We need our own tapered roller bearing for the wheel hubs of light trailers and vans, about 200,000 a year. Two of them sit facing each other in each hub. Customers mix rings from different makers, so it has to be ISO 355, series 2FB, normal tolerance class: 25 mm shaft, 62 mm housing, 18.25 mm assembled width (+0.2/0), inner ring 17 mm wide, outer ring 15 mm. The axle's shoulder backs one inner ring and the nut's washer backs the other, both 33 mm across. The housing shoulders are open to 54 mm, and the fillets go up to 1.5 mm.

In service, reckon on 10 kN radial together with 4 kN thrust on one bearing, with the push from its partner already counted. I want 75 million turns at that, with the usual 90 % survival. Kerbs and potholes give up to 40 kN radial for an instant, and that mustn't leave dents that spoil the running. Top speed is 1,200 r/min in grease. The hub supplies the grease and the seals. Next to the brake it can reach 120 °C.

The hub plants press the outer ring in at one station and fit the rest on the axle at another. So whatever goes on the axle has to arrive as one unit that people can pick up any way round without losing bits. Factory cost should stay under €2.50, which is tight for a bearing of this size, so look hard at waste and machine time. How and where things get made is up to you.

**Design reasoning**

**What the hub asks of the contacts**

The standard fixes the outer envelope and also the cup's raceway: a half-angle of 11.31° and a diameter of 50.64 mm at the back face. That angle sets how thrust counts. The limit ratio is e = 1.5 × tan 11.31° = 0.30. The hub's 4 kN on 10 kN is above it, so the equivalent load is 0.4 × 10 + 2.0 × 4 = 12 kN. For 75 million turns the bearing needs a dynamic rating of 12 × 75^0.3 = 44 kN.

The 40 kN shock is the other case. The most loaded of 13 rollers takes about 5 × 40 / 13 / cos 11.31° = 15.7 kN. I set the static rating at 44 kN, which puts 17.3 kN on that roller.

**One apex for everything that rolls**

The cup's cone, extended, meets the axis 144.85 mm from the cone's back face. The roller axes and the cone's raceway aim at the same point, so the rollers roll without sliding along their length. The roller axes lie at 9.31° and the cone's raceway at 7.30°.

The taper has a price. The two raceway forces on a roller are 4° out of line, and 2 × sin 2° = 7 % of the load pushes the roller toward its large end. That is 1.1 kN in the shock case, and something must stop it.

**Which ring gets the guiding rib**

A rib on the cup would have to reach inward at the cup's wide front. It would then hit the rollers as the cup goes on, and the two stations need that cup to be separate. So the rib goes on the cone, at the back, 41.5 mm across.

A flat roller end would bear on this rib with its corner. I make the end a sphere of R122 and the rib's face a hollow cone of 7.7°. They touch on a circle of 39.5 mm, near the middle of the ground face. At 1,200 r/min the contact slides at about 0.56 m/s, so both surfaces are ground and superfinished.

**Thirteen rollers, 10 by 12.6 mm**

The rollers are nominally 10 mm across at the large end and 9.56 mm in the middle, with 11.1 mm between the corners. ISO 281 gives about 48 kN for thirteen of them, and I rate the bearing at 46 kN. Life is then (46 / 12)^(10/3) = 88 million turns. With twelve rollers and the same margin, the rating falls by (12/13)^0.75 to 43.3 kN and the life to 72 million, which is too short. Fourteen would cut the cage bars at their inner edge from about 1.5 to 0.7 mm.

A larger roller would have to come out of the cone, since the cup is fixed. The cone's thinnest wall, at the groove by the small rib, is 3.9 mm.

With a straight flank the load would pile up at the roller ends. The middle 6 mm is straight, and from there the flank falls away on R270, by 0.011 to 0.014 mm where the corners begin.

**Keeping the rollers on the axle unit**

Leaving out the cage would make room for a fourteenth roller, but nothing would hold the rollers once the cup is off. A moulded polyamide cage could snap over them, but 120 °C in grease ages it. A machined brass cage costs too much metal and machine time. I choose a basket pressed from 1.5 mm DC01 strip.

Its bars lie outside the roller centres, and their flanks slope at 20°, so each window is at least 0.9 mm narrower than its roller. With 0.08 mm of play at each flank, a roller can move outward by 0.08 / sin 20° = 0.23 mm while the cage is centred. Where the cage hangs to one side, that doubles to 0.47 mm, and end play and tipping add up to 0.3 mm. The cone's small rib, 35 mm across, stands 0.83 mm above the rollers' inner corners, so at the drawn sizes it still holds them at 0.77 mm. Windows with 0.15 mm at each flank would be too loose: a hanging cage alone would give a roller 0.88 mm, enough to pass the rib. The basket runs about 1.85 mm clear of the cup and 2 mm clear of the small rib.

**Steel and routes that waste little**

Rings and rollers are 100Cr6, hardened through to about 61 HRC. Carburising steel would take shocks well, but it needs hours in the furnace, and these sections are thin enough to harden through in oil. Tempering at 180 °C leaves 60 °C over the hottest hub.

- **Cup and cone:** forged and pierced rings, turned in two chuckings, hardened, ground and superfinished. The cup fills only a quarter of a 62 by 15 mm disc, so turning it from solid bar would make three quarters into chips. The cone's raceway lies between two ribs and can't be forged, so it is turned. Grooves at the feet of the ribs give the grinding wheel somewhere to end.
- **Rollers:** cold-headed from wire, tumbled, hardened, then ground on the flank and the large end. At 2.6 million a year heading is the obvious route, and the taper helps the blank leave the die. A 4.5 mm recess in the large end saves grinding its middle, and it starts just above the rib.
- **Cage:** blanked, drawn, windows sheared, bar flanks coined, deburred. It stays soft because it has to be closed after filling.

Wire, bar, strip and preserving oil are bought in. There are no bought components and no fasteners.

**Fitting and shoulders**

The mounting corners on cup and cone are R2 and clear the hub's 1.5 mm fillets. The 33 mm shoulder or washer and the 54 mm housing opening each leave a seat 2 mm wide on the back faces. The cage reaches 1.2 mm past the cone's front face, but its 39 mm bore clears the axle.

**Order of assembly**

1. Lay the cage small end down, with that end still spread.
2. Set the rollers in the windows from inside.
3. Push the cone in from the wide end, small rib first. The rollers tip outward to let the rib pass.
4. Close the cage. The axle unit is now permanent.
5. Lay the cup on, turn it under light thrust, and measure the width. Oil and pack.

**Check against the brief**

- **Standard sizes:** met, at 25, 62, 18.25, 17 and 15 mm. All five sit at the ends of one-sided tolerance bands, so grinding must aim inside them: 24.994, 61.992, 18.35, 16.94 and 14.94 mm.
- **Shoulders, washer and fillets:** met. With its end play the cage can stand about 0.15 mm proud of the cup's back face, but inside the 54 mm opening.
- **75 million turns:** met by calculation, at 88 million.
- **40 kN shock:** within the 44 kN static rating, but dents at the roller ends are to be tested. The pressure in the middle of the cone contact is √(1,410 N/mm × 113,000 MPa / (π × 3.76 mm)) = 3,700 MPa, against the 4,000 MPa that ISO 76 allows. The crown suits running loads, and under the full shock the roller ends will still peak above this. That peak must be worked out before release, and the crown deepened if it passes the limit.
- **1,200 r/min in grease:** to be tested for heat at the rib.
- **120 °C:** met by the tempering and the steel cage.
- **Axle unit holds together:** not shown yet. The drawn sizes give 0.77 against 0.83 mm with the cage hanging to one side, but 0.01 mm more play at each flank adds 0.06 mm and uses that up. It also depends on the coined flanks coming out at their full slope and the windows at their width. Before release the pressing tolerances must go into this sum and the small rib be raised to suit, and the axle unit must pass a drop test. The closed unit isn't meant to be taken apart for repair.
- **€2.50:** not costed. Steel, forging, heat treatment and machine time must be priced before tooling is ordered. Forged rings, headed rollers, a strip cage and through-hardening steel all serve it.

design.py (build123d, millimetres) builds the pieces and their assembly, and ends with product, the parts list, where each made piece names the folder of its shop programs. Its other words: bodies: what moves as one, the first standing still; joints: a tree, each at 0 in the pose drawn; after: joints that move first; loose: taken away before the rest moves; couples: gears, screws, belts and cables; order: each copy with the way it comes from, and how far; show: about six seconds of the product at work; set: formed after fitting; part_of: the larger machine; yearly: how many are made in a year; spec: the ratings, loads, sizes and flows of such a product; turn: leaves its place by turning; aside: pushed off its place meanwhile.

FILE: design.py
from math import atan, cos, degrees, radians, sin, tan

from build123d import *


# Standard faces to ISO 355, series 2FB: the bore takes a k6 shaft, the outside an H7 to P7 housing
BORE = 25
OUTSIDE = 62
WIDTH = 18.25
CONE_WIDTH = 17
CUP_WIDTH = 15
CUP_SMALL_D = 50.64
CUP_ANGLE = 11.31
MOUNT_R = 2  # clears the fillets of the shaft and housing shoulders

# Cup
CUP_MOUTH_R = 0.7
CUP_FRONT_R = 0.8
CUP_LIP_R = 0.5

# Rollers
ROLLERS = 13
ROLLER_D = 10
ROLLER_LENGTH = 12.6
ROLLER_R, HEEL_R = 0.6, 0.8  # corners of the small and the large end
REACH = 143  # from the apex to the large ends
ROLLER_END_R = 122  # the large end is a sphere of 0.85 of the reach
LAND, CROWN_R = 6, 270  # straight in the middle, the flank falls 0.02 toward each end, so that no edge carries load
RECESS_D, RECESS_FLOOR_D, RECESS_DEPTH = 4.5, 3, 0.5  # in the large end

# Cone
BORE_FRONT_R = 0.8
SMALL_RIB_D = 35
SMALL_RIB_WIDTH = 1
LARGE_RIB_D = 41.5
RIB_ANGLE = 7.7  # the large rib's face is a hollow cone that fits the rollers' ends and keeps them square
RIB_R = 0.5
RELIEF_WIDTH, RELIEF_SINK, RELIEF_R = 1, 0.7, 0.5  # groove at the foot of the small rib
ROOT_SINK, ROOT_R = 0.4, 0.4  # groove at the foot of the large rib, no wider than the rollers' corners

# Cage
SHEET = 1.5
CAGE_ANGLE = 10.5
CAGE_TOP, CAGE_RIM = 18.2, 1.4
CAGE_BORE = 39
CAGE_BEND_R = 2.5
FLANK_ANGLE = 20  # the bars are coined to this slope, close over the rollers and keep them on the cone
SIDE_PLAY, END_PLAY = 0.08, 0.2  # of a roller in its window, each way; even a hanging cage keeps the rollers behind the small rib

FIRST_ROLLER = -98.5
LEAN, CUP_OFFSET, CUP_LIFT = 19.9, 35.3, 20

# Raceways, rollers and cage share one apex on the axis, so the rollers roll without sliding
APEX = WIDTH + CUP_SMALL_D / 2 / tan(radians(CUP_ANGLE))
ROLLER_TAPER = degrees(atan(ROLLER_D / 2 / REACH))
PITCH_ANGLE = CUP_ANGLE - ROLLER_TAPER
CONE_ANGLE = PITCH_ANGLE - ROLLER_TAPER
CUP_SEAT = WIDTH - CUP_WIDTH
TOUCH_R = (REACH - ROLLER_END_R) * sin(radians(PITCH_ANGLE)) + ROLLER_END_R * sin(radians(RIB_ANGLE))  # where the rollers meet the large rib
TOUCH_Z = APEX - (REACH - ROLLER_END_R) * cos(radians(PITCH_ANGLE)) - ROLLER_END_R * cos(radians(RIB_ANGLE))
SMALL_FACE = CONE_WIDTH - SMALL_RIB_WIDTH
FLANGE = CAGE_TOP - SHEET
ROLLER_SEAT = Pos(0, 0, APEX) * Rot(0, -PITCH_ANGLE, 0) * Pos(0, 0, -REACH)
STATIONS = [Rot(0, 0, k * 360 / ROLLERS) for k in range(ROLLERS)]


def radius_at(angle, z):
    """Radius, at height z, of the cone with this half-angle about the apex."""
    return (APEX - z) * tan(radians(angle))


def on_rib(r):
    """The point at radius r on the large rib's face."""
    return r, TOUCH_Z + (r - TOUCH_R) * tan(radians(RIB_ANGLE))


def roller_radius(z):
    return (REACH - z) * tan(radians(ROLLER_TAPER))


def on_flank(z):
    """The point at height z on a roller's crowned flank."""
    past_land = max(abs(z - ROLLER_LENGTH / 2) - LAND / 2, 0)
    return roller_radius(z) - past_land ** 2 / (2 * CROWN_R), z


def dome(r):
    """Height of a roller's large end at radius r."""
    return ROLLER_END_R - (ROLLER_END_R ** 2 - r ** 2) ** 0.5


def corners(sketch, *points):
    return [sketch.vertices().sort_by_distance((*point, 0))[0] for point in points]


# Corners (r, z) of the half sections
CUP_LIP, CUP_MOUTH = (radius_at(CUP_ANGLE, CUP_SEAT), 0), (CUP_SMALL_D / 2, CUP_WIDTH)
CUP_FRONT, CUP_BACK = (OUTSIDE / 2, 0), (OUTSIDE / 2, CUP_WIDTH)

BORE_BACK, BORE_FRONT = (BORE / 2, 0), (BORE / 2, CONE_WIDTH)
LARGE_RIB, LARGE_RIM = (LARGE_RIB_D / 2, 0), on_rib(LARGE_RIB_D / 2)
SMALL_RIB, SMALL_RIM = (SMALL_RIB_D / 2, CONE_WIDTH), (SMALL_RIB_D / 2, SMALL_FACE)
LARGE_ROOT = on_rib(REACH * sin(radians(CONE_ANGLE)) - ROOT_SINK)
SMALL_ROOT = radius_at(CONE_ANGLE, SMALL_FACE) - RELIEF_SINK, SMALL_FACE
RACE_LOW, RACE_HIGH = ((radius_at(CONE_ANGLE, z), z) for z in (LARGE_ROOT[1] + HEEL_R, SMALL_FACE - RELIEF_WIDTH))

ROLLER_LARGE, ROLLER_SMALL = on_flank(dome(ROLLER_D / 2)), on_flank(ROLLER_LENGTH)
LAND_LOW, LAND_HIGH = on_flank((ROLLER_LENGTH - LAND) / 2), on_flank((ROLLER_LENGTH + LAND) / 2)
WINDOW_ENDS = dome(RECESS_D / 2) - END_PLAY, ROLLER_LENGTH + END_PLAY

RIM_OUTSIDE, BEND_OUTSIDE = ((radius_at(CAGE_ANGLE, z), z) for z in (CAGE_RIM, CAGE_TOP))
RIM_INSIDE, BEND_INSIDE = ((radius_at(CAGE_ANGLE, z) - SHEET / cos(radians(CAGE_ANGLE)), z) for z in (CAGE_RIM, FLANGE))


def make_cup():
    with BuildPart() as cup:
        with BuildSketch(Plane.XZ) as section:
            Polygon(CUP_LIP, CUP_FRONT, CUP_BACK, CUP_MOUTH, align=None)
            fillet(corners(section, CUP_LIP), CUP_LIP_R)
            fillet(corners(section, CUP_FRONT), CUP_FRONT_R)
            fillet(corners(section, CUP_BACK), MOUNT_R)
            fillet(corners(section, CUP_MOUTH), CUP_MOUTH_R)
        revolve(axis=Axis.Z)
    return cup.part


def make_cone():
    with BuildPart() as cone:
        with BuildSketch(Plane.XZ) as section:
            Polygon(BORE_BACK, LARGE_RIB, LARGE_RIM, LARGE_ROOT, RACE_LOW, RACE_HIGH,
                    SMALL_ROOT, SMALL_RIM, SMALL_RIB, BORE_FRONT, align=None)
            fillet(corners(section, BORE_BACK), MOUNT_R)
            fillet(corners(section, BORE_FRONT), BORE_FRONT_R)
            fillet(corners(section, LARGE_RIB, SMALL_RIB), RIB_R)
            fillet(corners(section, LARGE_ROOT), ROOT_R)
            fillet(corners(section, SMALL_ROOT), RELIEF_R)
        revolve(axis=Axis.Z)
    return cone.part


def make_roller():
    with BuildPart() as roller:
        with BuildSketch(Plane.XZ) as section:
            with BuildLine():
                RadiusArc((0, 0), ROLLER_LARGE, -ROLLER_END_R)
                RadiusArc(ROLLER_LARGE, LAND_LOW, -CROWN_R)
                Line(LAND_LOW, LAND_HIGH)
                RadiusArc(LAND_HIGH, ROLLER_SMALL, -CROWN_R)
                Polyline(ROLLER_SMALL, (0, ROLLER_LENGTH), (0, 0))
            make_face()
            fillet(corners(section, ROLLER_LARGE), HEEL_R)
            fillet(corners(section, ROLLER_SMALL), ROLLER_R)
        revolve(axis=Axis.Z)
        Cone(RECESS_D / 2, RECESS_FLOOR_D / 2, RECESS_DEPTH, align=(Align.CENTER, Align.CENTER, Align.MIN), mode=Mode.SUBTRACT)
    return roller.part


def make_cage():
    with BuildPart() as window:
        for z in WINDOW_ENDS:
            with BuildSketch(Plane(ROLLER_SEAT).offset(z)):
                root = 2 * (roller_radius(z) + SIDE_PLAY) / cos(radians(FLANK_ANGLE))
                Trapezoid(root, ROLLER_D / 2, 90 - FLANK_ANGLE, rotation=-90, align=(Align.CENTER, Align.MIN))
        loft(ruled=True)
    with BuildPart() as cage:
        with BuildSketch(Plane.XZ) as section:
            Polygon(RIM_INSIDE, RIM_OUTSIDE, BEND_OUTSIDE, (CAGE_BORE / 2, CAGE_TOP), (CAGE_BORE / 2, FLANGE), BEND_INSIDE, align=None)
            fillet(corners(section, BEND_OUTSIDE), CAGE_BEND_R)
            fillet(corners(section, BEND_INSIDE), CAGE_BEND_R - SHEET)
        revolve(axis=Axis.Z)
        with Locations(*STATIONS):
            add(window.part, mode=Mode.SUBTRACT)
    return cage.part


CAGE_PLACE = Rot(0, 0, FIRST_ROLLER)
ROLLER_PLACES = [CAGE_PLACE * station * ROLLER_SEAT for station in STATIONS]
CUP_HEIGHT = (OUTSIDE / 2 - CUP_FRONT_R) * sin(radians(LEAN)) + CUP_FRONT_R * (1 - cos(radians(LEAN)))
CUP_PLACE = Pos(-CUP_OFFSET, 0, CUP_HEIGHT) * Rot(0, -LEAN, 0)

if __name__ == "__main__":
    roller = make_roller()
    assembly = Compound(children=[
        make_cone(),  # Cone-1
        CAGE_PLACE * make_cage(),  # Cage-1
        *[place * roller for place in ROLLER_PLACES],  # Roller
        CUP_PLACE * make_cup(),  # Cup-1
    ])

SEATS = {f"Roller-{k + 1}": Plane(place) for k, place in enumerate(ROLLER_PLACES)}
SPIN = sin(radians(CONE_ANGLE)) / sin(radians(ROLLER_TAPER))  # turns of a roller for each turn of the cage round the cone
ROLLING = {"drive": "roller-1", "friction": True, "planet": True}
STATIC_RATING = 44000  # newtons, within ISO 76; dynamic 46 kN, within ISO 281; load factor e = 0.3
ROLLER_LOAD = round(5 * STATIC_RATING / ROLLERS / cos(radians(CUP_ANGLE)))  # on the most loaded roller
OVER_RIB = SMALL_RIB_D / 2 - radius_at(CONE_ANGLE, SMALL_FACE)  # the rollers give way so far as the small rib passes
CUP_WAY = Vector(0, 0, CUP_SEAT) - CUP_PLACE.position
CUP_POLE = CUP_PLACE.position + CUP_WAY / 2 + Vector(0, 1, 0).cross(CUP_WAY) / (2 * tan(radians(LEAN / 2)))

product = {
    "name": "Tapered roller bearing 30305",
    "yearly": 200000,
    "part_of": "wheel hub",
    "pieces": {
        "Cone": {"folder": "cone", "material": "bearing steel 100Cr6", "finish": "ground steel"},
        "Cage": {"folder": "cage", "material": "steel DC01", "finish": "blasted steel", "set": True},
        "Roller": {"folder": "roller", "material": "bearing steel 100Cr6", "finish": "ground steel"},
        "Cup": {"folder": "cup", "material": "bearing steel 100Cr6", "finish": "ground steel"},
    },
    "bodies": {"cone": ["Cone-1"], "cage": ["Cage-1"], "cup": ["Cup-1"], **{name.lower(): [name] for name in SEATS}},
    "joints": [
        {"name": "cage", "type": "hinge", "on": "cone", "moves": "cage", "at": [0, 0, CONE_WIDTH / 2], "axis": [0, 0, 1]},
        # The cage only spaces the rollers: they have play in it and bear straight on the raceways
        *[{"name": name.lower(), "type": "hinge", "on": "cage", "moves": name.lower(), "at": seat.origin, "axis": seat.z_dir}
          for name, seat in SEATS.items()],
        {"name": "cup", "type": "turn-slide", "on": "cage", "moves": "cup", "at": CUP_POLE, "axis": [0, 0, 1], "about": [0, 1, 0],
         "range": {"slide": [0, CUP_LIFT], "turn": [0, LEAN]}, "after": {"cup.slide": CUP_LIFT}, "loose": True},
    ],
    "couples": [
        {"follows": "cage", "ratio": 1 / SPIN, "between": ["Roller-1", "Cone-1"], **ROLLING},
        *[{"follows": name.lower(), "ratio": 1, "between": [name, "Cone-1"], **ROLLING} for name in list(SEATS)[1:]],
    ],
    "order": [
        {"group": "cone assembly", "steps": [
            {"put": ["Cage-1"]},  # still spread; it is closed once the cone is in
            *[{"put": [name], "path": [seat.x_dir * -ROLLER_D, [0, 0, -25]]} for name, seat in SEATS.items()],
            {"put": ["Cone-1"], "from": [0, 0, -1], "travel": 20, "aside": {name: seat.x_dir * OVER_RIB for name, seat in SEATS.items()}},
        ]},
        {"put": ["@cone assembly"]},
        {"put": ["Cup-1"], "from": [0, 0, 1], "travel": CUP_LIFT},
    ],
    "show": [
        {"move": {"cup.slide": CUP_LIFT}, "seconds": 0.7},
        {"move": {"cup.turn": LEAN}, "seconds": 0.8},
        {"move": {"cup.slide": 0}, "seconds": 0.8},
        {"move": {"roller-1": 360 * SPIN}, "seconds": 4, "steady": True},
    ],
    "spec": {"grams": 260, "loads": [{"on": "Roller-1", "newtons": ROLLER_LOAD, "way": -SEATS["Roller-1"].x_dir}]},
}
